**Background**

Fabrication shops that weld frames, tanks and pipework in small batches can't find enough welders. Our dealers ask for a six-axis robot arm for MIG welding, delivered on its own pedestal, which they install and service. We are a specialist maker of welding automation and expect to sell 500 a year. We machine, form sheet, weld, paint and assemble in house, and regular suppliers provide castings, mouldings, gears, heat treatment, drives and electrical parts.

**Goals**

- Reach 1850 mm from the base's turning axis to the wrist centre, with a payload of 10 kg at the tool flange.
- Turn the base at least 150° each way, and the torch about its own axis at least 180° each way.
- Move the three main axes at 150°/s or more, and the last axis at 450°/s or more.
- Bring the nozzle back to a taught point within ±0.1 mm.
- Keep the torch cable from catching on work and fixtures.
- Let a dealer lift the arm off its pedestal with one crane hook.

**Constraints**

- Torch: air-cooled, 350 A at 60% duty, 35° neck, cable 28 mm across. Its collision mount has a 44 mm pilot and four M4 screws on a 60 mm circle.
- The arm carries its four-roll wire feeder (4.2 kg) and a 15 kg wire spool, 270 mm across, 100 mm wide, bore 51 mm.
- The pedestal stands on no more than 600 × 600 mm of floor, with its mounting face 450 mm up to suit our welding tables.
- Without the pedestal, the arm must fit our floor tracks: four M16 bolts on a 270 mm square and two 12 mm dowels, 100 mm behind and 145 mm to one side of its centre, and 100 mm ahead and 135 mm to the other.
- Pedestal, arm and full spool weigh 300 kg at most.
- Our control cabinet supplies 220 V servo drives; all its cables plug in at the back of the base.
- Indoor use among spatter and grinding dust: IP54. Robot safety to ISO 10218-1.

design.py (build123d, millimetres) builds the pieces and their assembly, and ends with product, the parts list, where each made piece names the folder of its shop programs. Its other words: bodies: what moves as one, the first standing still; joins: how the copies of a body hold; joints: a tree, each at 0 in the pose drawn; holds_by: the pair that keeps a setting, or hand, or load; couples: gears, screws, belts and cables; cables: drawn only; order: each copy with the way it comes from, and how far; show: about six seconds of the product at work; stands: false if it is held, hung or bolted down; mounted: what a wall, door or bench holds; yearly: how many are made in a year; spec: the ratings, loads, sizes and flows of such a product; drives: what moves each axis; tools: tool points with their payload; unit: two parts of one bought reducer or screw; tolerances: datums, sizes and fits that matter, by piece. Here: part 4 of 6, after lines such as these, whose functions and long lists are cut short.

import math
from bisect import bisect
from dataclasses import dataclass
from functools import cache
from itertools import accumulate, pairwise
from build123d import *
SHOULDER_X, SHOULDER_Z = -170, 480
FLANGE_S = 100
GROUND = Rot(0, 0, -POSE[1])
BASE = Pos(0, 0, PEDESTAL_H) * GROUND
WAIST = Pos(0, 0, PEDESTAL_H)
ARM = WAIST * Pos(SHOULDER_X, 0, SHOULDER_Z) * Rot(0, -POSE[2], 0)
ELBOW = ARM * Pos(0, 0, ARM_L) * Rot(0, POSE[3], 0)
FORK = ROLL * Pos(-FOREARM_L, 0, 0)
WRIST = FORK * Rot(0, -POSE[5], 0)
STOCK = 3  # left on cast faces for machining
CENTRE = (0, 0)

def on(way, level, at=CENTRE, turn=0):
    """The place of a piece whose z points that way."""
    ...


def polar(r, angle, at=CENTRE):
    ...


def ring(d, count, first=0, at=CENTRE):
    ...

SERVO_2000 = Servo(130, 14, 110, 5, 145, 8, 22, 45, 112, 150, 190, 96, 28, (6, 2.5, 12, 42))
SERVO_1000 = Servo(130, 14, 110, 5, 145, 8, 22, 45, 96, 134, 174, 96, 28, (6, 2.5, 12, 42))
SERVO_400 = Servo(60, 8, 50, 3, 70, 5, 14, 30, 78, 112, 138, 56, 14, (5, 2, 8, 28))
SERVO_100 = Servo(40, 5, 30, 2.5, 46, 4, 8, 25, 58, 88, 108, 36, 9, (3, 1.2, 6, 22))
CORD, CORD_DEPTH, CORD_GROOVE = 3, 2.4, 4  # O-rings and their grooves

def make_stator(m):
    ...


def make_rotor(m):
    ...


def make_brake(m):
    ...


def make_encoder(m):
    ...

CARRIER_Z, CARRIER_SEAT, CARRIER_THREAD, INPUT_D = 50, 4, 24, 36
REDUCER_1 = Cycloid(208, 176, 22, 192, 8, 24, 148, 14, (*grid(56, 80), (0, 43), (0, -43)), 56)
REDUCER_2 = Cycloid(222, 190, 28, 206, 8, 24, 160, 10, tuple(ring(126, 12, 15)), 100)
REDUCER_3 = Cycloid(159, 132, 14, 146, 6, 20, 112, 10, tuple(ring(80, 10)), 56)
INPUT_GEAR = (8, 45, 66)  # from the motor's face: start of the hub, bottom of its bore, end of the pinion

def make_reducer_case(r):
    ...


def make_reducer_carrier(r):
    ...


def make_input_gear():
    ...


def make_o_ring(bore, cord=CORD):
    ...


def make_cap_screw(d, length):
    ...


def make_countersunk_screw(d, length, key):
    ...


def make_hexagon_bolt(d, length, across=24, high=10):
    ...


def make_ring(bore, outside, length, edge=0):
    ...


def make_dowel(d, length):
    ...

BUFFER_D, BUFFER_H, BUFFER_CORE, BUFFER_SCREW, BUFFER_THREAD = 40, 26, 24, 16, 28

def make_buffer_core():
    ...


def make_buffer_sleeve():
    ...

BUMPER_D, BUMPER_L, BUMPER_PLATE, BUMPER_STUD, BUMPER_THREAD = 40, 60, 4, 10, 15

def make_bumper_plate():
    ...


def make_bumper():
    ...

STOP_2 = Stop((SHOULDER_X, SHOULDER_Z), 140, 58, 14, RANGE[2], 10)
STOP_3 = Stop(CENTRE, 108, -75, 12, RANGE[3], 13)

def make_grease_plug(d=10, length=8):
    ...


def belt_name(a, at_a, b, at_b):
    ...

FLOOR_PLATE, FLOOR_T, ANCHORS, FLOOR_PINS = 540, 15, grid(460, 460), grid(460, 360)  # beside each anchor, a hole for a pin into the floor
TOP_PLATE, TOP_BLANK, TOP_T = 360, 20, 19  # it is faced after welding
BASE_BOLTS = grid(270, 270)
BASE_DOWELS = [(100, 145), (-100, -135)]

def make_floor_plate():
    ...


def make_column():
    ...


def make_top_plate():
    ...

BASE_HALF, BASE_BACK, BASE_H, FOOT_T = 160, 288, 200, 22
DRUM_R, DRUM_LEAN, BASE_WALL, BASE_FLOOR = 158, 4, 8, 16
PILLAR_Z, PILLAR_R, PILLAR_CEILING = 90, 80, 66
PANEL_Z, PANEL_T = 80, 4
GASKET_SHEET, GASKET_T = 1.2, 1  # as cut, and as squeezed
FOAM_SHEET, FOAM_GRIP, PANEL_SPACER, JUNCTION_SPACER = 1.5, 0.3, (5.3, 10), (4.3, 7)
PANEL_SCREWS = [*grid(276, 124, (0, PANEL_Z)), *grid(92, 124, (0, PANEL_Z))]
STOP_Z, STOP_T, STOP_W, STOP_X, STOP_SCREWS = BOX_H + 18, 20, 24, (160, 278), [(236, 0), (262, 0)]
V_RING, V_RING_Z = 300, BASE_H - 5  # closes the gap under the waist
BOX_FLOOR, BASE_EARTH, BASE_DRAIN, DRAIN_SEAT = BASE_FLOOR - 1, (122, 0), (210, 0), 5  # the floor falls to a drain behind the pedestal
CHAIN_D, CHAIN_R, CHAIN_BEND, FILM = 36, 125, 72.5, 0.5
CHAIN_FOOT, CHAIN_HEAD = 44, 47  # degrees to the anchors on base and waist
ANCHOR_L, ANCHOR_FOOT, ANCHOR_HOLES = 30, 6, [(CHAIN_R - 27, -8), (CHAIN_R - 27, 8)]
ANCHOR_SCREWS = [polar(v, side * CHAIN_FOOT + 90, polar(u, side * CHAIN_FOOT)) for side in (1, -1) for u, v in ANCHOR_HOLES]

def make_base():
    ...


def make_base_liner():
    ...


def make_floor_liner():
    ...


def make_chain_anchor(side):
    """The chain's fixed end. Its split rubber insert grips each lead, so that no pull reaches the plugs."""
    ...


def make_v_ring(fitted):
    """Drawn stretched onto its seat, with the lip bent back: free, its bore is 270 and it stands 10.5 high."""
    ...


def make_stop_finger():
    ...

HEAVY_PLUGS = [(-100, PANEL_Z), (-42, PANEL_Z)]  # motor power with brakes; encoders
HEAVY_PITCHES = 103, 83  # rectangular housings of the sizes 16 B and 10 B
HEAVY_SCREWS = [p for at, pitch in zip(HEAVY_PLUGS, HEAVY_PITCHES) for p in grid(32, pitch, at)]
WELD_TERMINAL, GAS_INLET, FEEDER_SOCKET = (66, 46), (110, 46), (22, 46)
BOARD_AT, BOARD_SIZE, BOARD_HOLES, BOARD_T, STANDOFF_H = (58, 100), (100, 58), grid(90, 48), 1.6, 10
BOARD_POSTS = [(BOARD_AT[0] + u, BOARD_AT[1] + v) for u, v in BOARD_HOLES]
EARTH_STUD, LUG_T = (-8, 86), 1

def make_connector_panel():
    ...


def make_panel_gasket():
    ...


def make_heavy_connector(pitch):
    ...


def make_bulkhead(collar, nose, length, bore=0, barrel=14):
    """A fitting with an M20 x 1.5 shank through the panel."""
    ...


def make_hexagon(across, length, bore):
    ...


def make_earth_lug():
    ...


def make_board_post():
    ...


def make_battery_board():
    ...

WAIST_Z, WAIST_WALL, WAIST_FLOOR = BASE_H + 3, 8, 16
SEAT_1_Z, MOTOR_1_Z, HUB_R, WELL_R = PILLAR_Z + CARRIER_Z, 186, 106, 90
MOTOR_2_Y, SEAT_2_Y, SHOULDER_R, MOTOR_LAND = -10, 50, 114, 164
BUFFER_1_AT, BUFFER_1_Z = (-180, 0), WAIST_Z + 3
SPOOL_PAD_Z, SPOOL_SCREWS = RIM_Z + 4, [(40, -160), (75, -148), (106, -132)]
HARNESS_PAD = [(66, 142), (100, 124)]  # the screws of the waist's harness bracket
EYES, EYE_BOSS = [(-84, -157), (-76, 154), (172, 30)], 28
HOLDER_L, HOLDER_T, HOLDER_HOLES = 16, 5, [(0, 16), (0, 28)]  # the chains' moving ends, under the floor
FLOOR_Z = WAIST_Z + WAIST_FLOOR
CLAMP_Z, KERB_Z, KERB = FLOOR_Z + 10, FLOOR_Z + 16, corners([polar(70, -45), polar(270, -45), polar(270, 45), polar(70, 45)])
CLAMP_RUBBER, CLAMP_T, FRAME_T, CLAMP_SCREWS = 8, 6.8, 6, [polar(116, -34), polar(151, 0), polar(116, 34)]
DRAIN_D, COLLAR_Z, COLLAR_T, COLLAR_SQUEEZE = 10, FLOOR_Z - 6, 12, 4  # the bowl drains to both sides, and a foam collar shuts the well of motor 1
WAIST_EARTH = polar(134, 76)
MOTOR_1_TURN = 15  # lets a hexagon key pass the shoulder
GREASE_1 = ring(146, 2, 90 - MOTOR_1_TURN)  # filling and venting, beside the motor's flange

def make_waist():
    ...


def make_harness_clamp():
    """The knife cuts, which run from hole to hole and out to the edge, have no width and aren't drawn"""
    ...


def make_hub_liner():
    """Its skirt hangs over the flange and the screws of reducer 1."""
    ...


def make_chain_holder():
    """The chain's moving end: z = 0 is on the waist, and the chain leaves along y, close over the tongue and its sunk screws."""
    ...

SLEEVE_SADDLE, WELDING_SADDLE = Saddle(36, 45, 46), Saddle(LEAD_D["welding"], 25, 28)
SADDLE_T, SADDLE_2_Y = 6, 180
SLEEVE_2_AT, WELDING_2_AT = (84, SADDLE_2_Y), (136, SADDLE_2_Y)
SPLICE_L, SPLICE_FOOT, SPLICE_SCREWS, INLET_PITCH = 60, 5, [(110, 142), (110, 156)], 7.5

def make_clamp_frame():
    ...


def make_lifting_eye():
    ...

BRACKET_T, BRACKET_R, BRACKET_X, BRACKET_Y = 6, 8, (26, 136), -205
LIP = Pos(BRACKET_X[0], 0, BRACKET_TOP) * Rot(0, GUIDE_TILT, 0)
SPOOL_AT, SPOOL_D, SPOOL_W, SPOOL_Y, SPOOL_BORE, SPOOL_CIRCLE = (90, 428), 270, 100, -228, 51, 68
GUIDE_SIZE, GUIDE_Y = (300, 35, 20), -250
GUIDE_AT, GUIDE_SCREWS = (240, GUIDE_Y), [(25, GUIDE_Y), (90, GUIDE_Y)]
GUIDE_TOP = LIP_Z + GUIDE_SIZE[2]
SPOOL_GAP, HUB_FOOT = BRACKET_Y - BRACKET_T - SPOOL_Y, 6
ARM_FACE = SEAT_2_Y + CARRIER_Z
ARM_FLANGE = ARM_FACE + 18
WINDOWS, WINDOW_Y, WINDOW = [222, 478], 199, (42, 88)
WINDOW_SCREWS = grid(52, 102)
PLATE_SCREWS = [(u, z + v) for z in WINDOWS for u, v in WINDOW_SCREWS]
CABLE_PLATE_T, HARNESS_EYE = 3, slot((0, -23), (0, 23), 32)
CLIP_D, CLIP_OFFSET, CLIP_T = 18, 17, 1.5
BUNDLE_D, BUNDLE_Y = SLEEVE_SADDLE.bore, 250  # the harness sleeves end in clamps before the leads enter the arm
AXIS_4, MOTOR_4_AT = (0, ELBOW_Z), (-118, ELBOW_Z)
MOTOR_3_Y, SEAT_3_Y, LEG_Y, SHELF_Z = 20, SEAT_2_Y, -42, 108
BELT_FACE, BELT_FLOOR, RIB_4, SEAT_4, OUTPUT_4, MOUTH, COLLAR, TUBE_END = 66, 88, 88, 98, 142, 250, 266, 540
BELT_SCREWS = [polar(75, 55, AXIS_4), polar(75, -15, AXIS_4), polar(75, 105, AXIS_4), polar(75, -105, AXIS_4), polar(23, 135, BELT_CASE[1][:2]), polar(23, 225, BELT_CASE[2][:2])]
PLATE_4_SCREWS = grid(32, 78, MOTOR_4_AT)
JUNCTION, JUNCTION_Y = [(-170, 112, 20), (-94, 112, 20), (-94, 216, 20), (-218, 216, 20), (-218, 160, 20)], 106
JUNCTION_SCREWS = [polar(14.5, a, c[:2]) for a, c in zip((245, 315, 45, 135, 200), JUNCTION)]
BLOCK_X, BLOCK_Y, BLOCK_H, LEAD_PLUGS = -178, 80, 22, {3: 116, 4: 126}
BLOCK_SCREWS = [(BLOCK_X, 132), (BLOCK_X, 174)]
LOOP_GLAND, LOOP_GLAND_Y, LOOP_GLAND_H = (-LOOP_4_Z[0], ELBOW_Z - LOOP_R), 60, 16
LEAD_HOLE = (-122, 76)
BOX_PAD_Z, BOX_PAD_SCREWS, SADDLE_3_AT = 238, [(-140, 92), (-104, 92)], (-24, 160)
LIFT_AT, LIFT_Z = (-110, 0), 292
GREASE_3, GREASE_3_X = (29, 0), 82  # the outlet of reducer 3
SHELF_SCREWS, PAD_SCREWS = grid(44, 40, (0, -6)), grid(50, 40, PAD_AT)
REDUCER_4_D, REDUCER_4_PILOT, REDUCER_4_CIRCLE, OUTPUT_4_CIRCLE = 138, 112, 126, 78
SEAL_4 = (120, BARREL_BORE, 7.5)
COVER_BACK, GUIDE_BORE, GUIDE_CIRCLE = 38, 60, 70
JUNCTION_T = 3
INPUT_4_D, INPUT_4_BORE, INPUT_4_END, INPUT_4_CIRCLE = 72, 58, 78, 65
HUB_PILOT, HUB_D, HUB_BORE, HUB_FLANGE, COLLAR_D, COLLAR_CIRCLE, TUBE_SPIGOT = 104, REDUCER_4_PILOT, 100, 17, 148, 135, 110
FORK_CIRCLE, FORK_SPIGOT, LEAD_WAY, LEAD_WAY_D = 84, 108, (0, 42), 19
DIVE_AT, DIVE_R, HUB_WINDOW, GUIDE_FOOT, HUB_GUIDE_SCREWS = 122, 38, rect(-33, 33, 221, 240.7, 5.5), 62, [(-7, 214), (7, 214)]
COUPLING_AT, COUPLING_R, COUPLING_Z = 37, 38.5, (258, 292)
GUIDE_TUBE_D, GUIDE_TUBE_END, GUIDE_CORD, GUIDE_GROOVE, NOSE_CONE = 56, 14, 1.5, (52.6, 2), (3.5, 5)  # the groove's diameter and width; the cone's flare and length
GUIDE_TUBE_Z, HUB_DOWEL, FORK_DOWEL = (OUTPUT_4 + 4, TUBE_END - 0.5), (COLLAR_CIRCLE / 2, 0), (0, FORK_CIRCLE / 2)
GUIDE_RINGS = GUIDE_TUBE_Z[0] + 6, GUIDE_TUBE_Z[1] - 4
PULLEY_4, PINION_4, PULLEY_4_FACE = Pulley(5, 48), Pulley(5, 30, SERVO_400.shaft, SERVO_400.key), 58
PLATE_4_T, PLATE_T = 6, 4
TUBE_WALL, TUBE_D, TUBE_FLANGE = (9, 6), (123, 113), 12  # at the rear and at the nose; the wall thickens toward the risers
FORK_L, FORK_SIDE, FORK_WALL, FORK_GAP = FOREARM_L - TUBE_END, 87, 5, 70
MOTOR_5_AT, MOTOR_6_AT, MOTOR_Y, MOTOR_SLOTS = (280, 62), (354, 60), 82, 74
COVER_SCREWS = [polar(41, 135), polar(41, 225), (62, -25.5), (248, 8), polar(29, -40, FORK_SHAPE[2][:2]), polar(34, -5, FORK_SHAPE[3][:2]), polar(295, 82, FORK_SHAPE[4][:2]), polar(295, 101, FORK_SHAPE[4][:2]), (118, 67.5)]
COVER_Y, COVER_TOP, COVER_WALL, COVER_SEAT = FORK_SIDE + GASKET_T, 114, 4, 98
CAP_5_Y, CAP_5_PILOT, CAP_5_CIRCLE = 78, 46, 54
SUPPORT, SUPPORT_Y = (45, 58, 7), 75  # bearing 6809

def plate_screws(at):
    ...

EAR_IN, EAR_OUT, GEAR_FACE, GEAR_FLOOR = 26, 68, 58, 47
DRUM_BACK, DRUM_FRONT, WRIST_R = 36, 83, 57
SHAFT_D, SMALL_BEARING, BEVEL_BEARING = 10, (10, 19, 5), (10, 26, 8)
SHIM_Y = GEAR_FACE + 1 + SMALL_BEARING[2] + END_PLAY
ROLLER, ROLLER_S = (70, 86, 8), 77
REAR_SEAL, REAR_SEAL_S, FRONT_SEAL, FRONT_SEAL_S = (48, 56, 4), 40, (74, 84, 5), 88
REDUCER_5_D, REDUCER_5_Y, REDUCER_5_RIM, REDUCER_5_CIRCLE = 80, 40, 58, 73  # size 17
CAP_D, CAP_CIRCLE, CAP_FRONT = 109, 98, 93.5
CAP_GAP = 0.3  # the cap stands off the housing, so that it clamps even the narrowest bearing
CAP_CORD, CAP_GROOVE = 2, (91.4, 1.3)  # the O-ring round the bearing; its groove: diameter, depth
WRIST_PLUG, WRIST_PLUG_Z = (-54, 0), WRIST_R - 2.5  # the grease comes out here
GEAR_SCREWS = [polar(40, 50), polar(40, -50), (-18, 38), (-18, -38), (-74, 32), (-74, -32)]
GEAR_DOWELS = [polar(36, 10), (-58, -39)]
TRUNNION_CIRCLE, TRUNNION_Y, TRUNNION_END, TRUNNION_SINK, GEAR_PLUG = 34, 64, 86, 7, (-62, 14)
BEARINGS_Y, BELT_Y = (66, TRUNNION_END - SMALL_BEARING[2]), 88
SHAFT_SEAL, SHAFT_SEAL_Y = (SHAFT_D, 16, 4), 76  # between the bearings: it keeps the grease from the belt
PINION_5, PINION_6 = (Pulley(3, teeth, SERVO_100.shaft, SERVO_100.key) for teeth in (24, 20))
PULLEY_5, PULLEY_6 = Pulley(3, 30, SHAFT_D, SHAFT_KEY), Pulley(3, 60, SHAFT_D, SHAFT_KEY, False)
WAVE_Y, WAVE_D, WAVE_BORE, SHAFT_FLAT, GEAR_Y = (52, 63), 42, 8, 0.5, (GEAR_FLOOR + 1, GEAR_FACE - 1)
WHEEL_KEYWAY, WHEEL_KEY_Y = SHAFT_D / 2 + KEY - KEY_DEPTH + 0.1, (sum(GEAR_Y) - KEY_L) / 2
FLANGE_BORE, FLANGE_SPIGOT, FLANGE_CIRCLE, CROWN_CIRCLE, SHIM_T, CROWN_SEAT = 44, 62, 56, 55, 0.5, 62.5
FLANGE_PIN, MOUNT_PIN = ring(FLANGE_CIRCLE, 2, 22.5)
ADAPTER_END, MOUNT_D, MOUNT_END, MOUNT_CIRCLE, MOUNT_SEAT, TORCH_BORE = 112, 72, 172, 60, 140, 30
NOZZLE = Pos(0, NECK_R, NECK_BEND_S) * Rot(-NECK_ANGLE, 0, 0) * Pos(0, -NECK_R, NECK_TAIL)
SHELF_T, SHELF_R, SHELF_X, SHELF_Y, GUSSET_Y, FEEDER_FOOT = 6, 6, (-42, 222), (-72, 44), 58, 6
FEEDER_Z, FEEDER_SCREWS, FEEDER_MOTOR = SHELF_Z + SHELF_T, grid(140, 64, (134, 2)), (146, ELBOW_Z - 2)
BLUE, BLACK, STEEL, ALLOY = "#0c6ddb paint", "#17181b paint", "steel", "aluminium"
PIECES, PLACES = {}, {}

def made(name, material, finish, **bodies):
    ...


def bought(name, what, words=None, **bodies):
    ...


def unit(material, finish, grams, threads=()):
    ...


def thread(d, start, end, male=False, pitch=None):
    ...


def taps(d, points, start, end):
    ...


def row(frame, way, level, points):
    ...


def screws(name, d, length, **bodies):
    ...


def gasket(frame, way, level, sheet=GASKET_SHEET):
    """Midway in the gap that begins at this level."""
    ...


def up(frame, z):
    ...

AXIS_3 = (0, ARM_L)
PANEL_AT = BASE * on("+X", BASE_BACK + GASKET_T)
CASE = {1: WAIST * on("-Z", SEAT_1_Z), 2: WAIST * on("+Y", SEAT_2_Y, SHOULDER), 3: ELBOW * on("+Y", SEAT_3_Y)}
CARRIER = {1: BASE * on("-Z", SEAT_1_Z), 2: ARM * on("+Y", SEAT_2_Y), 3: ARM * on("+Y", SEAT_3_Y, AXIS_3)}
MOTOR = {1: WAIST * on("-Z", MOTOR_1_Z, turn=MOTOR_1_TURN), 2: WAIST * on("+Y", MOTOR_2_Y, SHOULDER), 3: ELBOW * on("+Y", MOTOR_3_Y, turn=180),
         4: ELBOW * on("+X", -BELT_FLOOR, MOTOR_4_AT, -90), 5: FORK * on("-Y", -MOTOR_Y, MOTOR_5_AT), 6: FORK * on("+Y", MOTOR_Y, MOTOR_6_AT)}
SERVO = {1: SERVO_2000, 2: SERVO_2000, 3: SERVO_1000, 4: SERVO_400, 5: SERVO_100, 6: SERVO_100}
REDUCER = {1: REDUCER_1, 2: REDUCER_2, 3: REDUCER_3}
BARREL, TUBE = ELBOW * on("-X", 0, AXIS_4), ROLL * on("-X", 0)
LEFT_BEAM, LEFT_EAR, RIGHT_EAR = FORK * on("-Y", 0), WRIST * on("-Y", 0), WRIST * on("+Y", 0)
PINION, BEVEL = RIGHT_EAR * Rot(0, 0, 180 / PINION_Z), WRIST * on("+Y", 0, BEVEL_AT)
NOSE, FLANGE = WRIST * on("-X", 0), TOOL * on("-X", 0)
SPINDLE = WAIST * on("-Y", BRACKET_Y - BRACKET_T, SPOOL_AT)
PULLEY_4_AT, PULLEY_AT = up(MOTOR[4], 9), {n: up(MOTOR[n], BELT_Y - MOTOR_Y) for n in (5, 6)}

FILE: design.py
PLATE_AT = {4: ELBOW * on("+X", -BELT_FLOOR, MOTOR_4_AT), 5: MOTOR[5], 6: MOTOR[6]}
BELT_4 = PULLEY_4, AXIS_4, PINION_4, MOTOR_4_AT
BELT_5 = PULLEY_5, CENTRE, PINION_5, MOTOR_5_AT
BELT_6 = PULLEY_6, CENTRE, PINION_6, (MOTOR_6_AT[0], -MOTOR_6_AT[1])
IRON, A356, S235, DC01, AL, NBR = "ductile iron", "aluminium A356", "mild steel S235", "steel DC01", "aluminium 6061-T6", "rubber NBR"
GREY, PLASTIC, RUBBER = "#2e3136 paint", "black plastic", "black rubber"

# Pedestal and base
made("Floor plate", S235, GREY, base=GROUND)
made("Column", S235, GREY, base=up(GROUND, FLOOR_T))
made("Top plate", S235, GREY, base=up(BASE, -TOP_T))
made("Base", IRON, BLUE, base=BASE)
bought("Base dowel", "ISO2338 12x30", base=row(BASE, "+Z", -15, BASE_DOWELS))
bought("Base washer", "ISO7089 M16", base=row(BASE, "+Z", FOOT_T, BASE_BOLTS))
bought("Base bolt", "ISO4017 M16x45", base=row(BASE, "+Z", FOOT_T + 3, BASE_BOLTS))
made("Stop finger", S235, BLACK, base=up(BASE, STOP_Z))
screws("Stop screw", 8, 35, base=row(BASE, "+Z", STOP_Z + STOP_T, STOP_SCREWS))
WEAR_FILM = "self-adhesive polyamide wear film, 0.5 thick, cut from the roll"
bought("Base liner", WEAR_FILM, {**unit("PA6", "white plastic", 80), "flexible": True}, base=BASE)
bought("Floor liner", WEAR_FILM, {**unit("PA6", "white plastic", 13), "flexible": True}, base=up(BASE, BASE_FLOOR))
bought("Right chain anchor", "cable chain end bracket 36 with a split strain relief insert for nine leads", unit("PA6-GF30", PLASTIC, 45), base=BASE * on("+Z", BASE_FLOOR, turn=CHAIN_FOOT))
bought("Left chain anchor", "cable chain end bracket 36 with a split strain relief insert for fourteen leads", unit("PA6-GF30", PLASTIC, 50), base=BASE * on("+Z", BASE_FLOOR, turn=-CHAIN_FOOT))
screws("Anchor screw with thread lock", 5, 16, base=row(BASE, "+Z", BASE_FLOOR + ANCHOR_FOOT, ANCHOR_SCREWS))
bought("Drain plug", "drain and breather plug M10 with a labyrinth, IP66", unit("brass", "nickel", 7, [thread(10, (0, 0, 0), (0, 0, -8), True)]), base=BASE * on("-Z", DRAIN_SEAT, BASE_DRAIN))
bought("Waist seal", f"V-ring seal VL-{V_RING}", unit(NBR, RUBBER, 40), base=up(BASE, V_RING_Z))
SPACER_RING = "spacer ring {} x {} x {}"
made("Panel gasket", "foam", RUBBER, base=gasket(BASE, "+X", BASE_BACK, FOAM_SHEET))
bought("Panel spacer", SPACER_RING.format(*PANEL_SPACER, GASKET_T), unit(STEEL, "zinc steel", 0.4), base=row(BASE, "+X", BASE_BACK, PANEL_SCREWS))
made("Connector panel", S235, "zinc steel", base=PANEL_AT)
screws("Panel screw", 5, 12, base=row(PANEL_AT, "+Z", PANEL_T, PANEL_SCREWS))
screws("Earth screw", 5, 12, base=row(PANEL_AT, "+Z", PANEL_T, [EARTH_STUD]))
EARTH = PANEL_AT * on("-Z", 0, EARTH_STUD)
BONDS = {"base": BASE * on("+Z", BOX_FLOOR, BASE_EARTH, -90), "waist": WAIST * on("+Z", FLOOR_Z, WAIST_EARTH, -110), "lower_arm": ARM * on("+Y", WINDOW_Y + CABLE_PLATE_T, PLATE_SCREWS[3])}
JUMPER = EARTH * on("+Z", 0.6 + LUG_T, turn=180)
bought("Earth lock washer", "serrated lock washer DIN 6798 A 5.3", unit(STEEL, "zinc steel", 0.3), base=EARTH)
bought("Earth lug", "ring cable lug M5 for 4 mm2", unit("copper", "tin", 2), base=[up(EARTH, 0.6), JUMPER])
bought("Earth nut", "ISO4032 M5", base=up(JUMPER, LUG_T))
bought("Bonding washer", "serrated lock washer DIN 6798 A 5.3", unit(STEEL, "zinc steel", 0.3), **BONDS)
bought("Bonding earth lug", "ring cable lug M5 for 4 mm2", unit("copper", "tin", 2), **{body: up(at, 0.6) for body, at in BONDS.items()})
screws("Bonding screw", 5, 10, **{body: up(at, 0.6 + LUG_T) for body, at in BONDS.items()})
bought("Power connector", "keyed rectangular connector size 16 B, modular: 9 poles of 40 A, 24 poles of 10 A and earth, 250 V, bulkhead housing with levers and gasket", unit(ALLOY, "grey paint", 360), base=PANEL_AT * on("+Z", PANEL_T, HEAVY_PLUGS[0]))
bought("Heavy connector", "keyed rectangular connector size 10 B, 42 poles and earth, 10 A 250 V, bulkhead housing with levers and gasket", unit(ALLOY, "grey paint", 260), base=PANEL_AT * on("+Z", PANEL_T, HEAVY_PLUGS[1]))
screws("Connector screw", 4, 8, base=row(PANEL_AT, "+Z", PANEL_T + 4, HEAVY_SCREWS))
M20 = [thread(20, (0, 0, 0), (0, 0, -14), True, 1.5)]
bought("Welding terminal", "insulated bulkhead welding terminal 400 A with a crimp barrel for 70 mm2, M20 x 1.5", unit("brass", "brass", 120, M20), base=PANEL_AT * on("+Z", PANEL_T, WELD_TERMINAL))
bought("Gas coupling", "bulkhead gas coupling for 8 mm hose, M20 x 1.5", unit("brass", "brass", 70, M20), base=PANEL_AT * on("+Z", PANEL_T, GAS_INLET))
bought("Feeder socket", "keyed round socket, 10 poles, 5 A, M20 x 1.5", unit(ALLOY, ALLOY, 40, M20), base=PANEL_AT * on("+Z", PANEL_T, FEEDER_SOCKET))
bought("Bulkhead nut", "locknut M20 x 1.5", unit("brass", "nickel", 9, [thread(20, (0, 0, 0), (0, 0, 6), pitch=1.5)]), base=row(PANEL_AT, "-Z", 0, [WELD_TERMINAL, GAS_INLET, FEEDER_SOCKET]))
bought("Board post", "hexagon spacer M3 x 10, male and female", unit("brass", "brass", 2, [thread(3, (0, 0, 0), (0, 0, -PANEL_T), True), thread(3, (0, 0, STANDOFF_H), (0, 0, STANDOFF_H - 7))]), base=row(PANEL_AT, "-Z", 0, BOARD_POSTS))
BOARD = PANEL_AT * on("-Z", -STANDOFF_H, BOARD_AT)
made("Battery board", "FR4", "green plastic", base=BOARD)
screws("Board screw", 3, 6, base=row(BOARD, "+Z", BOARD_T, BOARD_HOLES))

# Motors: stator, rotor, brake and encoder of each are one bought unit
for size, name, grams, axes in (
        ("2 kW", "AC servo motor 2 kW, 220 V, 7.7 N m, 10 A, 3500 rpm, 130 flange, with shaft seal, 24 V brake 12 N m and 23-bit multi-turn absolute encoder", (5600, 2500, 1500, 300), {1: "waist", 2: "waist"}),
        ("1 kW", "AC servo motor 1 kW, 220 V, 4 N m, 5 A, 3500 rpm, 130 flange, with shaft seal, 24 V brake 8 N m and 23-bit multi-turn absolute encoder", (3900, 1700, 1300, 300), {3: "elbow"}),
        ("400 W", "AC servo motor 400 W, 220 V, 1.27 N m, 2.8 A, 5000 rpm, 60 flange, with 24 V brake 1.3 N m and 23-bit multi-turn absolute encoder", (900, 380, 380, 70), {4: "elbow"}),
        ("100 W", "AC servo motor 100 W, 220 V, 0.32 N m, 1.1 A, 6000 rpm, 40 flange, with 24 V brake 0.32 N m and 23-bit multi-turn absolute encoder", (300, 120, 170, 40), {5: "forearm", 6: "forearm"})):
    m, fixed = SERVO[min(axes)], {axes[min(axes)]: [MOTOR[n] for n in axes]}
    bought(f"Stator {size}", name, unit(ALLOY, BLACK, grams[0]), **fixed)
    bought(f"Rotor {size}", name, unit(STEEL, STEEL, grams[1], taps(6, [CENTRE], m.shaft_l, m.shaft_l - 18) if m.flange > 100 else ()), **{f"rotor_{n}": MOTOR[n] for n in axes})
    bought(f"Brake {size}", name, unit(STEEL, BLACK, grams[2]), **fixed)
    bought(f"Encoder {size}", name, unit("PBT-GF30", PLASTIC, grams[3]), **fixed)

# Axes 1 to 3. Reducer 1 is sized by its main bearing, which allows 2700 N m of tilt; the peak torque of axis 2 and the arm's weight ask 2270.
for n, size, torque, grams, housing, link, length in ((1, 100, 1000, (5000, 7700), "waist", "base", 45), (2, 80, 784, (4900, 8200), "waist", "lower_arm", 40), (3, 42, 412, (2400, 3900), "elbow", "lower_arm", 40)):
    r, name = REDUCER[n], f"cycloidal reducer size {size}, ratio 121, {torque} N m, with angular contact main bearings, lip seal and input gear"
    bought(f"Reducer {n} case", name, unit(STEEL, BLUE, grams[0]), **{housing: CASE[n]})
    bought(f"Reducer {n} carrier", name, unit(STEEL, STEEL, grams[1], taps(r.out_screw, r.out_holes, CARRIER_Z, CARRIER_Z - CARRIER_THREAD)), **{link: CARRIER[n]})
    bought(f"Reducer {n} input gear", name, unit(STEEL, STEEL, 260), **{f"rotor_{n}": MOTOR[n]})
    bought(f"Case O-ring {n}", f"ORING {r.pilot - 5}x{CORD}", **{housing: up(CASE[n], -5 - CORD_GROOVE / 2)})
    bought(f"Carrier O-ring {n}", f"ORING {r.face_ring}x{CORD}", **{link: up(CARRIER[n], CARRIER_Z - CORD_DEPTH + CORD / 2)})
    screws(f"Case screw {n}", r.screw, r.flange + 16 - (r.screw == 6), **{housing: row(CASE[n], "+Z", r.flange, r.holes())})
    screws(f"Carrier screw {n}", r.out_screw, length, **{link: row(CARRIER[n], "+Z", CARRIER_Z + (PILLAR_Z - PILLAR_CEILING if n == 1 else ARM_FLANGE - ARM_FACE), r.out_holes)})
    screws(f"Motor screw {n}", 8, 30, **{housing: row(MOTOR[n], "-Z", -SERVO[n].thick, SERVO[n].holes)})
screws("Input gear screw", 6, 35, **{f"rotor_{n}": up(MOTOR[n], INPUT_GEAR[2]) for n in (1, 2, 3)})
bought("Grease plug", "screw plug M10 with sealing collar", unit(STEEL, "zinc steel", 8, [thread(10, (0, 0, 0), (0, 0, -8), True)]),
       base=BASE * on("-Z", PILLAR_CEILING), waist=[WAIST * on("+Z", SHOULDER_Z + SHOULDER_R + 3, (SHOULDER_X, 14)), *row(WAIST, "+Z", MOTOR_1_Z, GREASE_1)], lower_arm=row(ARM, "+Y", ARM_FLANGE + STOCK, [CENTRE, AXIS_3]),
       elbow=ELBOW * on("+X", GREASE_3_X, GREASE_3))
BUFFER = WAIST * on("-Z", BUFFER_1_Z, BUFFER_1_AT)
STOP_BUSH = f"stop bush {BUFFER_D} x {BUFFER_H} for M{BUFFER_SCREW}, polyurethane on a steel core"
bought("Buffer core", STOP_BUSH, unit(STEEL, "zinc steel", 75), waist=BUFFER)
bought("Stop buffer", STOP_BUSH, unit("TPU", PLASTIC, 21), waist=BUFFER)
screws("Buffer screw", BUFFER_SCREW, 50, waist=up(BUFFER, BUFFER_H))
BUMPER = f"bumper {BUMPER_D} x {BUMPER_L}, polyurethane 90 Shore A on a steel plate with an M{BUMPER_STUD} stud"
BUMPERS = {"waist": [WAIST * seat for seat in STOP_2.seats], "elbow": [ELBOW * seat for seat in STOP_3.seats]}
bought("Bumper plate", BUMPER, unit(STEEL, "zinc steel", 48, [thread(BUMPER_STUD, (0, 0, 0), (0, 0, -BUMPER_THREAD), True)]), **BUMPERS)
bought("Bumper", BUMPER, unit("TPU", PLASTIC, 84), **BUMPERS)

# Waist, wire spool and lower arm
made("Waist", IRON, BLUE, waist=WAIST)
bought("Lifting eye", "eye bolt DIN 580 M10", unit(STEEL, "zinc steel", 110, [thread(10, (0, 0, 0), (0, 0, -17), True)]), waist=[WAIST * on("+Z", SPOOL_PAD_Z, (x, y), math.degrees(math.atan2(y, x))) for x, y in EYES])
made("Harness clamp", NBR, RUBBER, waist=up(WAIST, CLAMP_Z + (CLAMP_T - CLAMP_RUBBER) / 2))
bought("Clamp spacer", f"spacer sleeve 5.3 x 8 x {CLAMP_T}", unit(STEEL, "zinc steel", 1.5), waist=row(WAIST, "+Z", CLAMP_Z, CLAMP_SCREWS))
made("Clamp frame", S235, "zinc steel", waist=up(WAIST, CLAMP_Z + CLAMP_T))
screws("Clamp screw with thread lock", 5, 20, waist=row(WAIST, "+Z", CLAMP_Z + CLAMP_T + FRAME_T, CLAMP_SCREWS))
bought("Hub liner", WEAR_FILM, {**unit("PA6", "white plastic", 35), "flexible": True}, waist=WAIST)
HOLDERS = [WAIST * on("-Z", WAIST_Z, polar(CHAIN_R, side * CHAIN_HEAD), 90 + side * (90 - CHAIN_HEAD)) for side in (1, -1)]
bought("Chain holder", "cable chain end bracket 36, split", unit("PA6-GF30", PLASTIC, 16), waist=HOLDERS)
bought("Holder screw with thread lock", "ISO10642 M5x12", {"finish": "blackened steel"}, waist=[at for holder in HOLDERS for at in row(holder, "+Z", HOLDER_T, HOLDER_HOLES)])
made("Well collar", "foam", RUBBER, waist=WAIST * on("+Z", COLLAR_Z, turn=-MOTOR_1_TURN))
made("Waist harness bracket", S235, BLACK, waist=up(WAIST, SPOOL_PAD_Z))
screws("Waist bracket screw with thread lock", 8, 20, waist=row(WAIST, "+Z", SPOOL_PAD_Z + SADDLE_T, HARNESS_PAD))
SLEEVE_CLAMPS = {"waist": WAIST * on("+Z", SPOOL_PAD_Z + SADDLE_T, SLEEVE_2_AT), "elbow": ELBOW * on("-Z", BOX_PAD_Z, SADDLE_3_AT)}
WELDING_CLAMPS = {"waist": WAIST * on("+Z", SPOOL_PAD_Z + SADDLE_T, WELDING_2_AT), "elbow": ELBOW * on("+Z", BOX_PAD_Z + SADDLE_T, SADDLE_3_AT)}
for name, what, saddle, grams, places in (("Sleeve clamp", "split clamp for 36 mm corrugated sleeve, with a strain relief insert", SLEEVE_SADDLE, 40, SLEEVE_CLAMPS),
                                          ("Welding cable clamp", "split clamp for 17.5 mm cable, with a rubber lining", WELDING_SADDLE, 20, WELDING_CLAMPS)):
    bought(name, what, unit("PA6-GF30", PLASTIC, grams), **places)
    screws(f"{name} screw with thread lock", 5, saddle.high + 5, **{body: row(at, "+Z", saddle.high, saddle.holes()) for body, at in places.items()})
SPLICE = up(WAIST, SPOOL_PAD_Z + SADDLE_T)
bought("Splice block", "potted cable splice block with a screw foot and crimped butt connectors: one for 70 mm2, 400 A, and 48 for 16 A 600 V, IP67", unit("PBT-GF30 V0", PLASTIC, 165), waist=SPLICE)
screws("Splice block screw with thread lock", 5, 10, waist=row(SPLICE, "+Z", SPLICE_FOOT, SPLICE_SCREWS))
made("Spool bracket", S235, BLACK, waist=WAIST)
screws("Spool bracket screw with thread lock", 8, 20, waist=row(WAIST, "+Z", SPOOL_PAD_Z + BRACKET_T, SPOOL_SCREWS))
GUIDE = WAIST * LIP
made("Guide arm", AL, BLACK, waist=GUIDE)
screws("Guide arm screw", 6, 25, waist=row(GUIDE, "-Z", BRACKET_R, GUIDE_SCREWS))

bought("Wire inlet", "insulating wire conduit coupling M12 with ceramic eye", unit("PA6-GF30", PLASTIC, 12, [thread(12, (0, 0, 0), (0, 0, -GUIDE_SIZE[2]), True)]), waist=GUIDE * on("+Z", GUIDE_TOP, GUIDE_AT))
SPOOL_SPINDLE = "wire spool spindle 50 with drag brake"
bought("Spool hub", SPOOL_SPINDLE, unit(STEEL, "zinc steel", 520), waist=SPINDLE)
bought("Spool drum", SPOOL_SPINDLE, unit("PA6-GF30", PLASTIC, 260, [thread(30, (0, 0, SPOOL_GAP + SPOOL_W - 0.5), (0, 0, SPOOL_GAP + SPOOL_W + 14), True, 2)]), spool=SPINDLE)
screws("Spool hub screw", 6, 12, waist=row(SPINDLE, "+Z", HUB_FOOT, ring(SPOOL_CIRCLE, 4, 45)))
bought("Spool", "spool D270 with 15 kg of copper-coated welding wire 1.2", unit("PS", PLASTIC, 700), spool=up(SPINDLE, SPOOL_GAP))
bought("Wire coil", "spool D270 with 15 kg of copper-coated welding wire 1.2", unit(STEEL, "copper", 15000), spool=up(SPINDLE, SPOOL_GAP + 5))
bought("Spool nut", "hand nut M30 x 2 for wire spools", unit("PA6-GF30", PLASTIC, 50, [thread(30, (0, 0, 0), (0, 0, 16), pitch=2)]), spool=up(SPINDLE, SPOOL_GAP + SPOOL_W))
made("Lower arm", A356, BLUE, lower_arm=ARM)
PLATES = row(ARM, "+Y", WINDOW_Y, [(0, z) for z in WINDOWS])
made("Cable plate", DC01, BLUE, lower_arm=PLATES)
bought("Harness grommet", "slit oval grommet 32 x 78 for 3 mm sheet, pierced for four cables", unit(NBR, RUBBER, 18), lower_arm=[PLATES[0], PLATES[1] * on("-Z", CABLE_PLATE_T)])
bought("Cable clip", "P-clip for M5, with a rubber lining for 18 mm cable", unit(STEEL, "zinc steel", 9), lower_arm=[at * on("+Z", CABLE_PLATE_T, p) for at in PLATES for p in WINDOW_SCREWS if p[0] > 0])
CLAMPED = [(WINDOW_SCREWS[0][0], WINDOWS[0] + WINDOW_SCREWS[0][1]), (WINDOW_SCREWS[3][0], WINDOWS[1] + WINDOW_SCREWS[3][1])]
bought("Bundle clamp", f"stand-off cable clamp {BUNDLE_D} for M5, with a rubber lining", unit(STEEL, "zinc steel", 25), lower_arm=row(ARM, "+Y", WINDOW_Y + CABLE_PLATE_T, CLAMPED))
screws("Cable plate screw with thread lock", 5, 12, lower_arm=[ARM * on("+Y", WINDOW_Y + CABLE_PLATE_T + (CLIP_T + 0.5) * (p[0] > 0 or p in CLAMPED), p) for p in PLATE_SCREWS if p != PLATE_SCREWS[3]])

# Elbow and axis 4
made("Elbow", A356, BLUE, elbow=ELBOW)
STRAIN_WAVE_4 = "flat (pancake) strain wave reducer size 40, ratio 50, wave generator bored to 58, with crossed roller bearing and sealed input bearings"
bought("Reducer 4 case", STRAIN_WAVE_4, unit(STEEL, STEEL, 1850, taps(5, ring(REDUCER_4_CIRCLE, 12, 15), SEAT_4, SEAT_4 + 16)), elbow=BARREL)
bought("Reducer 4 output", STRAIN_WAVE_4, unit(STEEL, STEEL, 1150, taps(6, ring(OUTPUT_4_CIRCLE, 12, 15), OUTPUT_4, OUTPUT_4 - 14)), forearm=TUBE)
bought("Wave generator 4", STRAIN_WAVE_4, unit(STEEL, STEEL, 1400, taps(3, ring(INPUT_4_CIRCLE, 6), INPUT_4_END, INPUT_4_END + 11)), input_4=BARREL)
screws("Case screw 4", 5, 25, elbow=row(BARREL, "-Z", RIB_4, ring(REDUCER_4_CIRCLE, 12, 15)))
made("Hollow pulley", AL, ALLOY, input_4=BARREL)
screws("Hollow pulley screw", 3, 30, input_4=row(BARREL, "-Z", PULLEY_4_FACE, ring(INPUT_4_CIRCLE, 6)))
made("Motor plate 4", S235, "zinc steel", elbow=PLATE_AT[4])
screws("Plate screw 4", 4, 16, elbow=row(ELBOW, "+X", PLATE_4_T - BELT_FLOOR, PLATE_4_SCREWS))
screws("Motor screw 4", 5, 14, elbow=row(MOTOR[4], "-Z", -SERVO_400.thick, SERVO_400.holes))
bought("Belt 4", belt_name(*BELT_4), unit("rubber CR", RUBBER, 20), elbow=ELBOW * on("+X", 9 + PINION_4.hub - BELT_FLOOR))
made("Belt cover", A356, BLUE, elbow=ELBOW)
screws("Belt cover screw", 4, 16, elbow=row(ELBOW, "+X", 9 - BELT_FACE, BELT_SCREWS))
made("Guide ring", "acetal (POM)", "white plastic", elbow=BARREL)
screws("Guide ring screw", 4, 12, elbow=row(BARREL, "-Z", COVER_BACK - 6, ring(GUIDE_CIRCLE, 4)))
bought("Barrel seal", "lip seal {} x {} x {}".format(*SEAL_4), unit(NBR, RUBBER, 70), elbow=up(BARREL, MOUTH - SEAL_4[2]))
made("Junction gasket", "foam", RUBBER, elbow=gasket(ELBOW, "-Y", JUNCTION_Y + GASKET_T, FOAM_SHEET))
bought("Junction spacer", SPACER_RING.format(*JUNCTION_SPACER, GASKET_T), unit(STEEL, "zinc steel", 0.2), elbow=row(ELBOW, "+Y", JUNCTION_Y, JUNCTION_SCREWS))
made("Junction cover", DC01, BLUE, elbow=ELBOW * on("-Y", JUNCTION_Y + GASKET_T + JUNCTION_T))
JUNCTION_TOP = JUNCTION_Y + GASKET_T + JUNCTION_T
bought("Cover earth washer", "serrated lock washer DIN 6798 A 4.3", unit(STEEL, "zinc steel", 0.2), elbow=ELBOW * on("+Y", JUNCTION_TOP, JUNCTION_SCREWS[0]))  # bites through the paint
screws("Junction screw with thread lock", 4, 12, elbow=[ELBOW * on("+Y", JUNCTION_TOP + 0.5 * (k == 0), p) for k, p in enumerate(JUNCTION_SCREWS)])
bought("Junction block", "connector block with two keyed trunk plugs and keyed plugs for the leads of four motors, power poles 16 A 600 V", unit("PBT-GF30 V0", "grey plastic", 70), elbow=ELBOW)
bought("Loop gland", "split cable gland M25 x 1.5 for four 6 mm cables", unit("PA6", PLASTIC, 14, [thread(25, (0, 0, 0), (0, 0, -10), True)]), elbow=ELBOW * on("+Y", LOOP_GLAND_Y, LOOP_GLAND))
bought("Barrel liner", WEAR_FILM, {**unit("PA6", "white plastic", 27), "flexible": True}, elbow=BARREL)
bought("Lifting plug", "screw plug M12 with sealing collar", unit(STEEL, "zinc steel", 10, [thread(12, (0, 0, 0), (0, 0, -8), True)]), elbow=ELBOW * on("+Z", LIFT_Z, LIFT_AT))
made("Elbow harness bracket", S235, BLACK, elbow=up(ELBOW, BOX_PAD_Z))
screws("Elbow bracket screw with thread lock", 6, 20, elbow=row(ELBOW, "+Z", BOX_PAD_Z + SADDLE_T, BOX_PAD_SCREWS))
screws("Block screw", 4, 30, elbow=row(ELBOW, "+Y", BLOCK_Y + BLOCK_H, BLOCK_SCREWS))
bought("Harness gland", "slit cable gland insert 38 x 21, for a 15 and a 10 mm cable", unit(NBR, RUBBER, 12), elbow=ELBOW)
bought("Lead grommet", "slit grommet 40 for a 7 mm wall, pierced for four cables", unit(NBR, RUBBER, 26), elbow=ELBOW * on("+Y", LEG_Y, LEAD_HOLE))
made("Feeder bracket", S235, BLACK, elbow=ELBOW)
screws("Feeder bracket screw with thread lock", 8, 20, elbow=row(ELBOW, "+Z", FEEDER_Z, SHELF_SCREWS))
bought("Wire feeder", "four-roll wire feeder, 24 V 80 W motor, with insulating foot, gas valve and torch socket", unit(ALLOY, "#4b4c50 paint", 4200), elbow=ELBOW)
screws("Feeder screw with thread lock", 6, 12, elbow=row(ELBOW, "+Z", FEEDER_Z + FEEDER_FOOT, FEEDER_SCREWS))

# Forearm
made("Cable sleeve", AL, ALLOY, forearm=TUBE)
made("Roll hub", AL, BLUE, forearm=TUBE)
screws("Hub screw", 6, 30, forearm=row(TUBE, "+Z", OUTPUT_4 + HUB_FLANGE, ring(OUTPUT_4_CIRCLE, 12, 15)))
made("Forearm tube", A356, BLUE, forearm=TUBE)
made("Lead guide", "PA12", "white plastic", forearm=TUBE)
screws("Lead guide screw with thread lock", 4, 12, forearm=row(TUBE, "+Y", GUIDE_FOOT, HUB_GUIDE_SCREWS))
made("Guide tube", AL, ALLOY, forearm=TUBE)
bought("Guide tube O-ring", f"ORING 52x{GUIDE_CORD}", forearm=[up(TUBE, z) for z in GUIDE_RINGS])
bought("Wrist coupling", "holder with a band clamp for 56 mm tube and four keyed plug pairs, 6 poles each, 250 V 5 A", unit("PBT-GF30 V0", "grey plastic", 24), forearm=TUBE * Rot(0, 0, COUPLING_AT))
bought("Tube dowel", "ISO2338 6x16", forearm=[TUBE * on("+Z", COLLAR - 8, HUB_DOWEL), TUBE * on("+Z", TUBE_END - 8, FORK_DOWEL)])
bought("Lead bush", "open cable bush 19 x 17 x 13.5, with rounded mouths", unit("PA6", PLASTIC, 1), forearm=TUBE * on("+Z", TUBE_END - TUBE_FLANGE, (0, -LEAD_WAY[1])))
screws("Tube screw", 6, 25, forearm=row(TUBE, "+Z", COLLAR + TUBE_FLANGE, ring(COLLAR_CIRCLE, 12, 15)))
made("Fork", A356, BLUE, forearm=FORK)
screws("Fork screw", 6, 25, forearm=row(TUBE, "-Z", TUBE_END - TUBE_FLANGE, ring(FORK_CIRCLE, 8, 22.5)))
made("Wrist motor plate", S235, "zinc steel", forearm=[PLATE_AT[5], PLATE_AT[6]])
screws("Wrist motor screw", 4, 10, forearm=[at for n in (5, 6) for at in row(MOTOR[n], "-Z", -SERVO_100.thick, SERVO_100.holes)])
screws("Wrist plate screw", 4, 12, forearm=[at for n in (5, 6) for at in row(MOTOR[n], "+Z", PLATE_T, plate_screws(CENTRE))])
PULLEYS = {"Motor pulley 4": (PINION_4, "rotor_4", PULLEY_4_AT), "Motor pulley 5": (PINION_5, "rotor_5", PULLEY_AT[5]), "Motor pulley 6": (PINION_6, "rotor_6", PULLEY_AT[6]),
           "Input pulley 5": (PULLEY_5, "input_5", up(LEFT_BEAM, BELT_Y)), "Input pulley 6": (PULLEY_6, "input_6", up(PINION, BELT_Y))}
for name, (w, body, place) in PULLEYS.items():
    bought(name, f"timing pulley HTD {w.pitch}M, {w.teeth} teeth, bore {w.bore} with keyway", unit(ALLOY, ALLOY, round(w.d ** 2 * w.width / 400), [thread(3, (w.key_top, 0, 3), (w.hub_d / 2, 0, 3))]), **{body: place})
bought("Pulley set screw", "ISO4026 M3x3", **{body: place * on("+X", w.key_top + 3, (0, 3)) for w, body, place in PULLEYS.values()})
bought("Pulley key", "parallel key DIN 6885 A 3 x 3 x 14", unit(STEEL, STEEL, 1), input_5=up(LEFT_BEAM, BELT_Y), input_6=up(PINION, BELT_Y))
bought("Belt 5", belt_name(*BELT_5), unit("rubber CR", RUBBER, 14), forearm=FORK * on("-Y", -BELT_Y - PULLEY_5.hub))
bought("Belt 6", belt_name(*BELT_6), unit("rubber CR", RUBBER, 18), forearm=FORK * on("+Y", BELT_Y + PULLEY_6.hub))
made("Cover gasket", NBR, RUBBER, forearm=[gasket(FORK, "-Y", -FORK_SIDE), gasket(FORK, "-Y", COVER_Y)])
made("Left cover", A356, BLUE, forearm=FORK)
made("Right cover", A356, BLUE, forearm=FORK)
screws("Left cover screw", 4, 20, forearm=row(FORK, "-Y", -COVER_SEAT, COVER_SCREWS))
screws("Right cover screw", 4, 20, forearm=row(FORK, "+Y", COVER_SEAT, COVER_SCREWS))

# Axis 5
STRAIN_WAVE_5 = "strain wave reducer size 17, ratio 80, with crossed roller bearing and lip seal"
bought("Circular spline 5", STRAIN_WAVE_5, unit(STEEL, STEEL, 240, taps(3, ring(CAP_5_CIRCLE, 12, 15), FORK_GAP, FORK_GAP - 11)), forearm=LEFT_BEAM)
bought("Flexspline 5", STRAIN_WAVE_5, unit(STEEL, STEEL, 280), wrist=LEFT_EAR)
bought("Wave generator 5", STRAIN_WAVE_5, unit(STEEL, STEEL, 70), input_5=LEFT_BEAM)
screws("Flexspline screw", 3, 25, wrist=row(LEFT_EAR, "+Z", REDUCER_5_RIM, ring(REDUCER_5_CIRCLE, 12, 15)))
made("Input cap", AL, ALLOY, forearm=LEFT_BEAM)
screws("Input cap screw", 3, 20, forearm=row(LEFT_BEAM, "+Z", CAP_5_Y + 4, ring(CAP_5_CIRCLE, 12, 15)))
made("Input shaft", "steel C45", STEEL, input_5=LEFT_BEAM)
bought("End washer", "washer DIN 9021 3.2 x 9 x 0.8", unit(STEEL, "zinc steel", 0.4), input_5=LEFT_BEAM * on("-Z", WAVE_Y[0]))
screws("End screw", 3, 8, input_5=LEFT_BEAM * on("-Z", WAVE_Y[0] - 0.8))
SMALL_SEATS = [[up(at, z) for z in BEARINGS_Y] for at in (LEFT_BEAM, RIGHT_EAR)] + [[up(BEVEL, GEAR_FACE + 1)]]
SHAFT_BEARING = "sealed ball bearing 6800-2RS, 10 x 19 x 5"
bought("Shaft bearing inner", SHAFT_BEARING, unit(STEEL, STEEL, 2), input_5=SMALL_SEATS[0], input_6=SMALL_SEATS[1], bevel_shaft=SMALL_SEATS[2])
bought("Shaft bearing outer", SHAFT_BEARING, unit(STEEL, STEEL, 3.5), forearm=SMALL_SEATS[0], wrist=SMALL_SEATS[1] + SMALL_SEATS[2])
bought("Shaft seal", "lip seal {} x {} x {}".format(*SHAFT_SEAL), unit("rubber FKM", RUBBER, 1), forearm=up(LEFT_BEAM, SHAFT_SEAL_Y), wrist=up(RIGHT_EAR, SHAFT_SEAL_Y))
SUPPORT_BEARING = "sealed ball bearing 6809-2RS, 45 x 58 x 7"
bought("Support bearing inner", SUPPORT_BEARING, unit(STEEL, STEEL, 15), wrist=up(RIGHT_EAR, SUPPORT_Y))
bought("Support bearing outer", SUPPORT_BEARING, unit(STEEL, STEEL, 25), forearm=up(RIGHT_EAR, SUPPORT_Y))

# Wrist and axis 6
made("Wrist housing", A356, BLUE, wrist=WRIST)
made("Gear cover", AL, BLUE, wrist=WRIST)
screws("Gear cover screw", 3, 12, wrist=row(WRIST, "+Y", EAR_OUT - 4, GEAR_SCREWS))
bought("Gear cover dowel", "ISO2338 4x12", wrist=row(WRIST, "+Y", GEAR_FACE - 7, GEAR_DOWELS))
bought("Wrist grease plug", "screw plug M6 with sealing collar", unit(STEEL, "blackened steel", 3, [thread(6, (0, 0, 0), (0, 0, -6), True)]),
       wrist=[WRIST * on("+Y", EAR_OUT - 3, GEAR_PLUG), WRIST * on("+Z", WRIST_PLUG_Z, WRIST_PLUG)])
made("Trunnion", "steel C45", STEEL, wrist=RIGHT_EAR)
made("Bearing spacer", AL, ALLOY, wrist=RIGHT_EAR)
screws("Trunnion screw", 4, 20, wrist=row(RIGHT_EAR, "+Z", TRUNNION_END - TRUNNION_SINK, ring(TRUNNION_CIRCLE, 6, 30)))
made("Pinion shaft", "case-hardening steel 16MnCr5", STEEL, input_6=PINION)
made("Spur wheel", "case-hardening steel 16MnCr5", STEEL, bevel_shaft=BEVEL)
bought("Wheel key", "parallel key DIN 6885 A 3 x 3 x 10", unit(STEEL, STEEL, 0.7), bevel_shaft=up(BEVEL, WHEEL_KEY_Y))
bought("Bevel pinion", "straight bevel pinion on its shaft, module 1.25, 15 teeth, hardened, ground and lapped", unit(STEEL, STEEL, 32), bevel_shaft=BEVEL)  # matched with the crown gear, and shimmed to 0.02 of backlash
bought("Bevel bearing inner", "BEARING 6000", bevel_shaft=up(BEVEL, GEAR_FLOOR - BEVEL_BEARING[2]))
bought("Bevel bearing outer", "BEARING 6000", wrist=up(BEVEL, GEAR_FLOOR - BEVEL_BEARING[2]))
bought("End shim", "shim ring 15 x 19, picked from 0.3 to 1.5 thick", unit(STEEL, STEEL, 0.7), wrist=up(BEVEL, SHIM_Y))
bought("Crown gear", "straight bevel ring gear, module 1.25, 60 teeth, bore 48, hardened, ground and lapped", unit(STEEL, STEEL, 390), flange=FLANGE)
made("Gear shim", "spring steel", STEEL, flange=up(FLANGE, ROLLER_S - SHIM_T))
screws("Crown gear screw", 3, 20, flange=row(FLANGE, "-Z", CROWN_SEAT, ring(CROWN_CIRCLE, 6, 15)))
made("Tool flange", "alloy steel 42CrMo4", STEEL, flange=FLANGE)
ROLLER_BEARING = "thin crossed roller bearing RA7008, 70 x 86 x 8"
bought("Flange bearing inner", ROLLER_BEARING, unit(STEEL, STEEL, 40), flange=up(FLANGE, ROLLER_S))
bought("Flange bearing outer", ROLLER_BEARING, unit(STEEL, STEEL, 60), wrist=up(NOSE, ROLLER_S))
made("Bearing cap", AL, ALLOY, wrist=NOSE)
bought("Cap O-ring", f"ORING {ROLLER[1]}x{CAP_CORD}", wrist=up(NOSE, DRUM_FRONT + (CAP_GAP - CAP_GROOVE[1]) / 2))
screws("Bearing cap screw", 4, 12, wrist=row(NOSE, "+Z", CAP_FRONT - 4.5, ring(CAP_CIRCLE, 8, 22.5)))
bought("Rear seal", "lip seal {} x {} x {}".format(*REAR_SEAL), unit("rubber FKM", RUBBER, 4), wrist=NOSE * on("-Z", REAR_SEAL_S + REAR_SEAL[2]))  # both thin seals are made to order
bought("Front seal", "lip seal {} x {} x {}".format(*FRONT_SEAL), unit("rubber FKM", RUBBER, 9), wrist=up(NOSE, FRONT_SEAL_S))

# Torch
made("Flange liner", "acetal (POM)", PLASTIC, flange=FLANGE)
made("Torch adapter", AL, ALLOY, flange=FLANGE)
bought("Flange pin", "ISO2338 4x12", flange=[FLANGE * on("+Z", FLANGE_S - 8, FLANGE_PIN), FLANGE * on("+Z", ADAPTER_END - 7, MOUNT_PIN)])
screws("Adapter screw", 4, 16, flange=row(FLANGE, "+Z", ADAPTER_END - 4.5, ring(FLANGE_CIRCLE, 4)))
TORCH = "robot MIG torch 350 A, air-cooled, 35 degree neck, with collision mount and its switch"
bought("Collision mount", TORCH, unit(ALLOY, BLACK, 520), flange=FLANGE)
bought("Torch body", TORCH, unit("PA6-GF30", PLASTIC, 260), flange=FLANGE)
bought("Torch neck", TORCH, unit("copper", "dark grey paint", 330), flange=FLANGE)
bought("Gas nozzle", TORCH, unit("copper", "nickel", 90), flange=FLANGE * NOZZLE)
screws("Mount screw", 4, 35, flange=row(FLANGE, "+Z", MOUNT_SEAT, ring(MOUNT_CIRCLE, 4, 45)))


def placed(name, piece):
    return [place * piece for _, place in PLACES[name]]


@cache
def cap_screw(size):
    return make_cap_screw(*map(int, size.removeprefix("ISO4762 M").split("x")))


def screwed(name):
    return placed(name, cap_screw(PIECES[name]["bought"]))


if __name__ == "__main__":
    assembly = Compound(children=[
        *placed("Floor plate", make_floor_plate()),  # Floor plate
        *placed("Column", make_column()),  # Column
        *placed("Top plate", make_top_plate()),  # Top plate
        *placed("Base", make_base()),  # Base
        *placed("Base dowel", make_dowel(12, 30)),  # Base dowel
        *placed("Base washer", make_ring(17, 30, 3)),  # Base washer
        *placed("Base bolt", make_hexagon_bolt(16, 45)),  # Base bolt
        *placed("Stop finger", make_stop_finger()),  # Stop finger
        *screwed("Stop screw"),  # Stop screw

        *placed("Base liner", make_base_liner()),  # Base liner
        *placed("Floor liner", make_floor_liner()),  # Floor liner
        *placed("Right chain anchor", make_chain_anchor(1)),  # Right chain anchor
        *placed("Left chain anchor", make_chain_anchor(-1)),  # Left chain anchor
        *screwed("Anchor screw with thread lock"),  # Anchor screw with thread lock
        *placed("Drain plug", make_grease_plug()),  # Drain plug
        *placed("Waist seal", make_v_ring(WAIST_Z - V_RING_Z)),  # Waist seal
        *placed("Panel gasket", make_panel_gasket()),  # Panel gasket
        *placed("Panel spacer", make_ring(*PANEL_SPACER, GASKET_T)),  # Panel spacer
        *placed("Connector panel", make_connector_panel()),  # Connector panel
        *screwed("Panel screw"),  # Panel screw
        *screwed("Earth screw"),  # Earth screw
        *placed("Earth lock washer", make_ring(5.3, 10, 0.6)),  # Earth lock washer
        *placed("Earth lug", make_earth_lug()),  # Earth lug
        *placed("Earth nut", make_hexagon(8, 4.7, 5)),  # Earth nut
        *placed("Bonding washer", make_ring(5.3, 10, 0.6)),  # Bonding washer
        *placed("Bonding earth lug", make_earth_lug()),  # Bonding earth lug
        *screwed("Bonding screw"),  # Bonding screw
        *placed("Power connector", make_heavy_connector(HEAVY_PITCHES[0])),  # Power connector
        *placed("Heavy connector", make_heavy_connector(HEAVY_PITCHES[1])),  # Heavy connector
        *screwed("Connector screw"),  # Connector screw
        *placed("Welding terminal", make_bulkhead(34, 10, 50, barrel=18)),  # Welding terminal
        *placed("Gas coupling", make_bulkhead(26, 16, 28, 8)),  # Gas coupling
        *placed("Feeder socket", make_bulkhead(28, 24, 22, 19)),  # Feeder socket
        *placed("Bulkhead nut", make_hexagon(24, 6, 20)),  # Bulkhead nut
        *placed("Board post", make_board_post()),  # Board post
        *placed("Battery board", make_battery_board()),  # Battery board
        *screwed("Board screw"),  # Board screw
        *placed("Stator 2 kW", make_stator(SERVO_2000)),  # Stator 2 kW
        *placed("Rotor 2 kW", make_rotor(SERVO_2000)),  # Rotor 2 kW
        *placed("Brake 2 kW", make_brake(SERVO_2000)),  # Brake 2 kW
        *placed("Encoder 2 kW", make_encoder(SERVO_2000)),  # Encoder 2 kW
        *placed("Stator 1 kW", make_stator(SERVO_1000)),  # Stator 1 kW
        *placed("Rotor 1 kW", make_rotor(SERVO_1000)),  # Rotor 1 kW
        *placed("Brake 1 kW", make_brake(SERVO_1000)),  # Brake 1 kW
        *placed("Encoder 1 kW", make_encoder(SERVO_1000)),  # Encoder 1 kW
        *placed("Stator 400 W", make_stator(SERVO_400)),  # Stator 400 W
        *placed("Rotor 400 W", make_rotor(SERVO_400)),  # Rotor 400 W
        *placed("Brake 400 W", make_brake(SERVO_400)),  # Brake 400 W
        *placed("Encoder 400 W", make_encoder(SERVO_400)),  # Encoder 400 W
        *placed("Stator 100 W", make_stator(SERVO_100)),  # Stator 100 W
        *placed("Rotor 100 W", make_rotor(SERVO_100)),  # Rotor 100 W
        *placed("Brake 100 W", make_brake(SERVO_100)),  # Brake 100 W
        *placed("Encoder 100 W", make_encoder(SERVO_100)),  # Encoder 100 W
        *placed("Reducer 1 case", make_reducer_case(REDUCER_1)),  # Reducer 1 case
        *placed("Reducer 1 carrier", make_reducer_carrier(REDUCER_1)),  # Reducer 1 carrier
        *placed("Reducer 1 input gear", make_input_gear()),  # Reducer 1 input gear
        *placed("Case O-ring 1", make_o_ring(REDUCER_1.pilot - 5)),  # Case O-ring 1
        *placed("Carrier O-ring 1", make_o_ring(REDUCER_1.face_ring)),  # Carrier O-ring 1
        *screwed("Case screw 1"),  # Case screw 1
        *screwed("Carrier screw 1"),  # Carrier screw 1
        *screwed("Motor screw 1"),  # Motor screw 1
        *placed("Reducer 2 case", make_reducer_case(REDUCER_2)),  # Reducer 2 case
        *placed("Reducer 2 carrier", make_reducer_carrier(REDUCER_2)),  # Reducer 2 carrier
        *placed("Reducer 2 input gear", make_input_gear()),  # Reducer 2 input gear
        *placed("Case O-ring 2", make_o_ring(REDUCER_2.pilot - 5)),  # Case O-ring 2
        *placed("Carrier O-ring 2", make_o_ring(REDUCER_2.face_ring)),  # Carrier O-ring 2
        *screwed("Case screw 2"),  # Case screw 2
        *screwed("Carrier screw 2"),  # Carrier screw 2
        *screwed("Motor screw 2"),  # Motor screw 2
        *placed("Reducer 3 case", make_reducer_case(REDUCER_3)),  # Reducer 3 case
        *placed("Reducer 3 carrier", make_reducer_carrier(REDUCER_3)),  # Reducer 3 carrier
        *placed("Reducer 3 input gear", make_input_gear()),  # Reducer 3 input gear
        *placed("Case O-ring 3", make_o_ring(REDUCER_3.pilot - 5)),  # Case O-ring 3
        *placed("Carrier O-ring 3", make_o_ring(REDUCER_3.face_ring)),  # Carrier O-ring 3
        *screwed("Case screw 3"),  # Case screw 3
        *screwed("Carrier screw 3"),  # Carrier screw 3
        *screwed("Motor screw 3"),  # Motor screw 3
        *screwed("Input gear screw"),  # Input gear screw
        *placed("Grease plug", make_grease_plug()),  # Grease plug
        *placed("Buffer core", make_buffer_core()),  # Buffer core
        *placed("Stop buffer", make_buffer_sleeve()),  # Stop buffer
        *screwed("Buffer screw"),  # Buffer screw
        *placed("Bumper plate", make_bumper_plate()),  # Bumper plate
        *placed("Bumper", make_bumper()),  # Bumper
        *placed("Waist", make_waist()),  # Waist
        *placed("Lifting eye", make_lifting_eye()),  # Lifting eye
        *placed("Harness clamp", make_harness_clamp()),  # Harness clamp
        *placed("Clamp spacer", make_ring(5.3, 8, CLAMP_T)),  # Clamp spacer
        *placed("Clamp frame", make_clamp_frame()),  # Clamp frame
        *screwed("Clamp screw with thread lock"),  # Clamp screw with thread lock
        *placed("Hub liner", make_hub_liner()),  # Hub liner
        *placed("Chain holder", make_chain_holder()),  # Chain holder
        *placed("Holder screw with thread lock", make_countersunk_screw(5, 12, 3)),  # Holder screw with thread lock
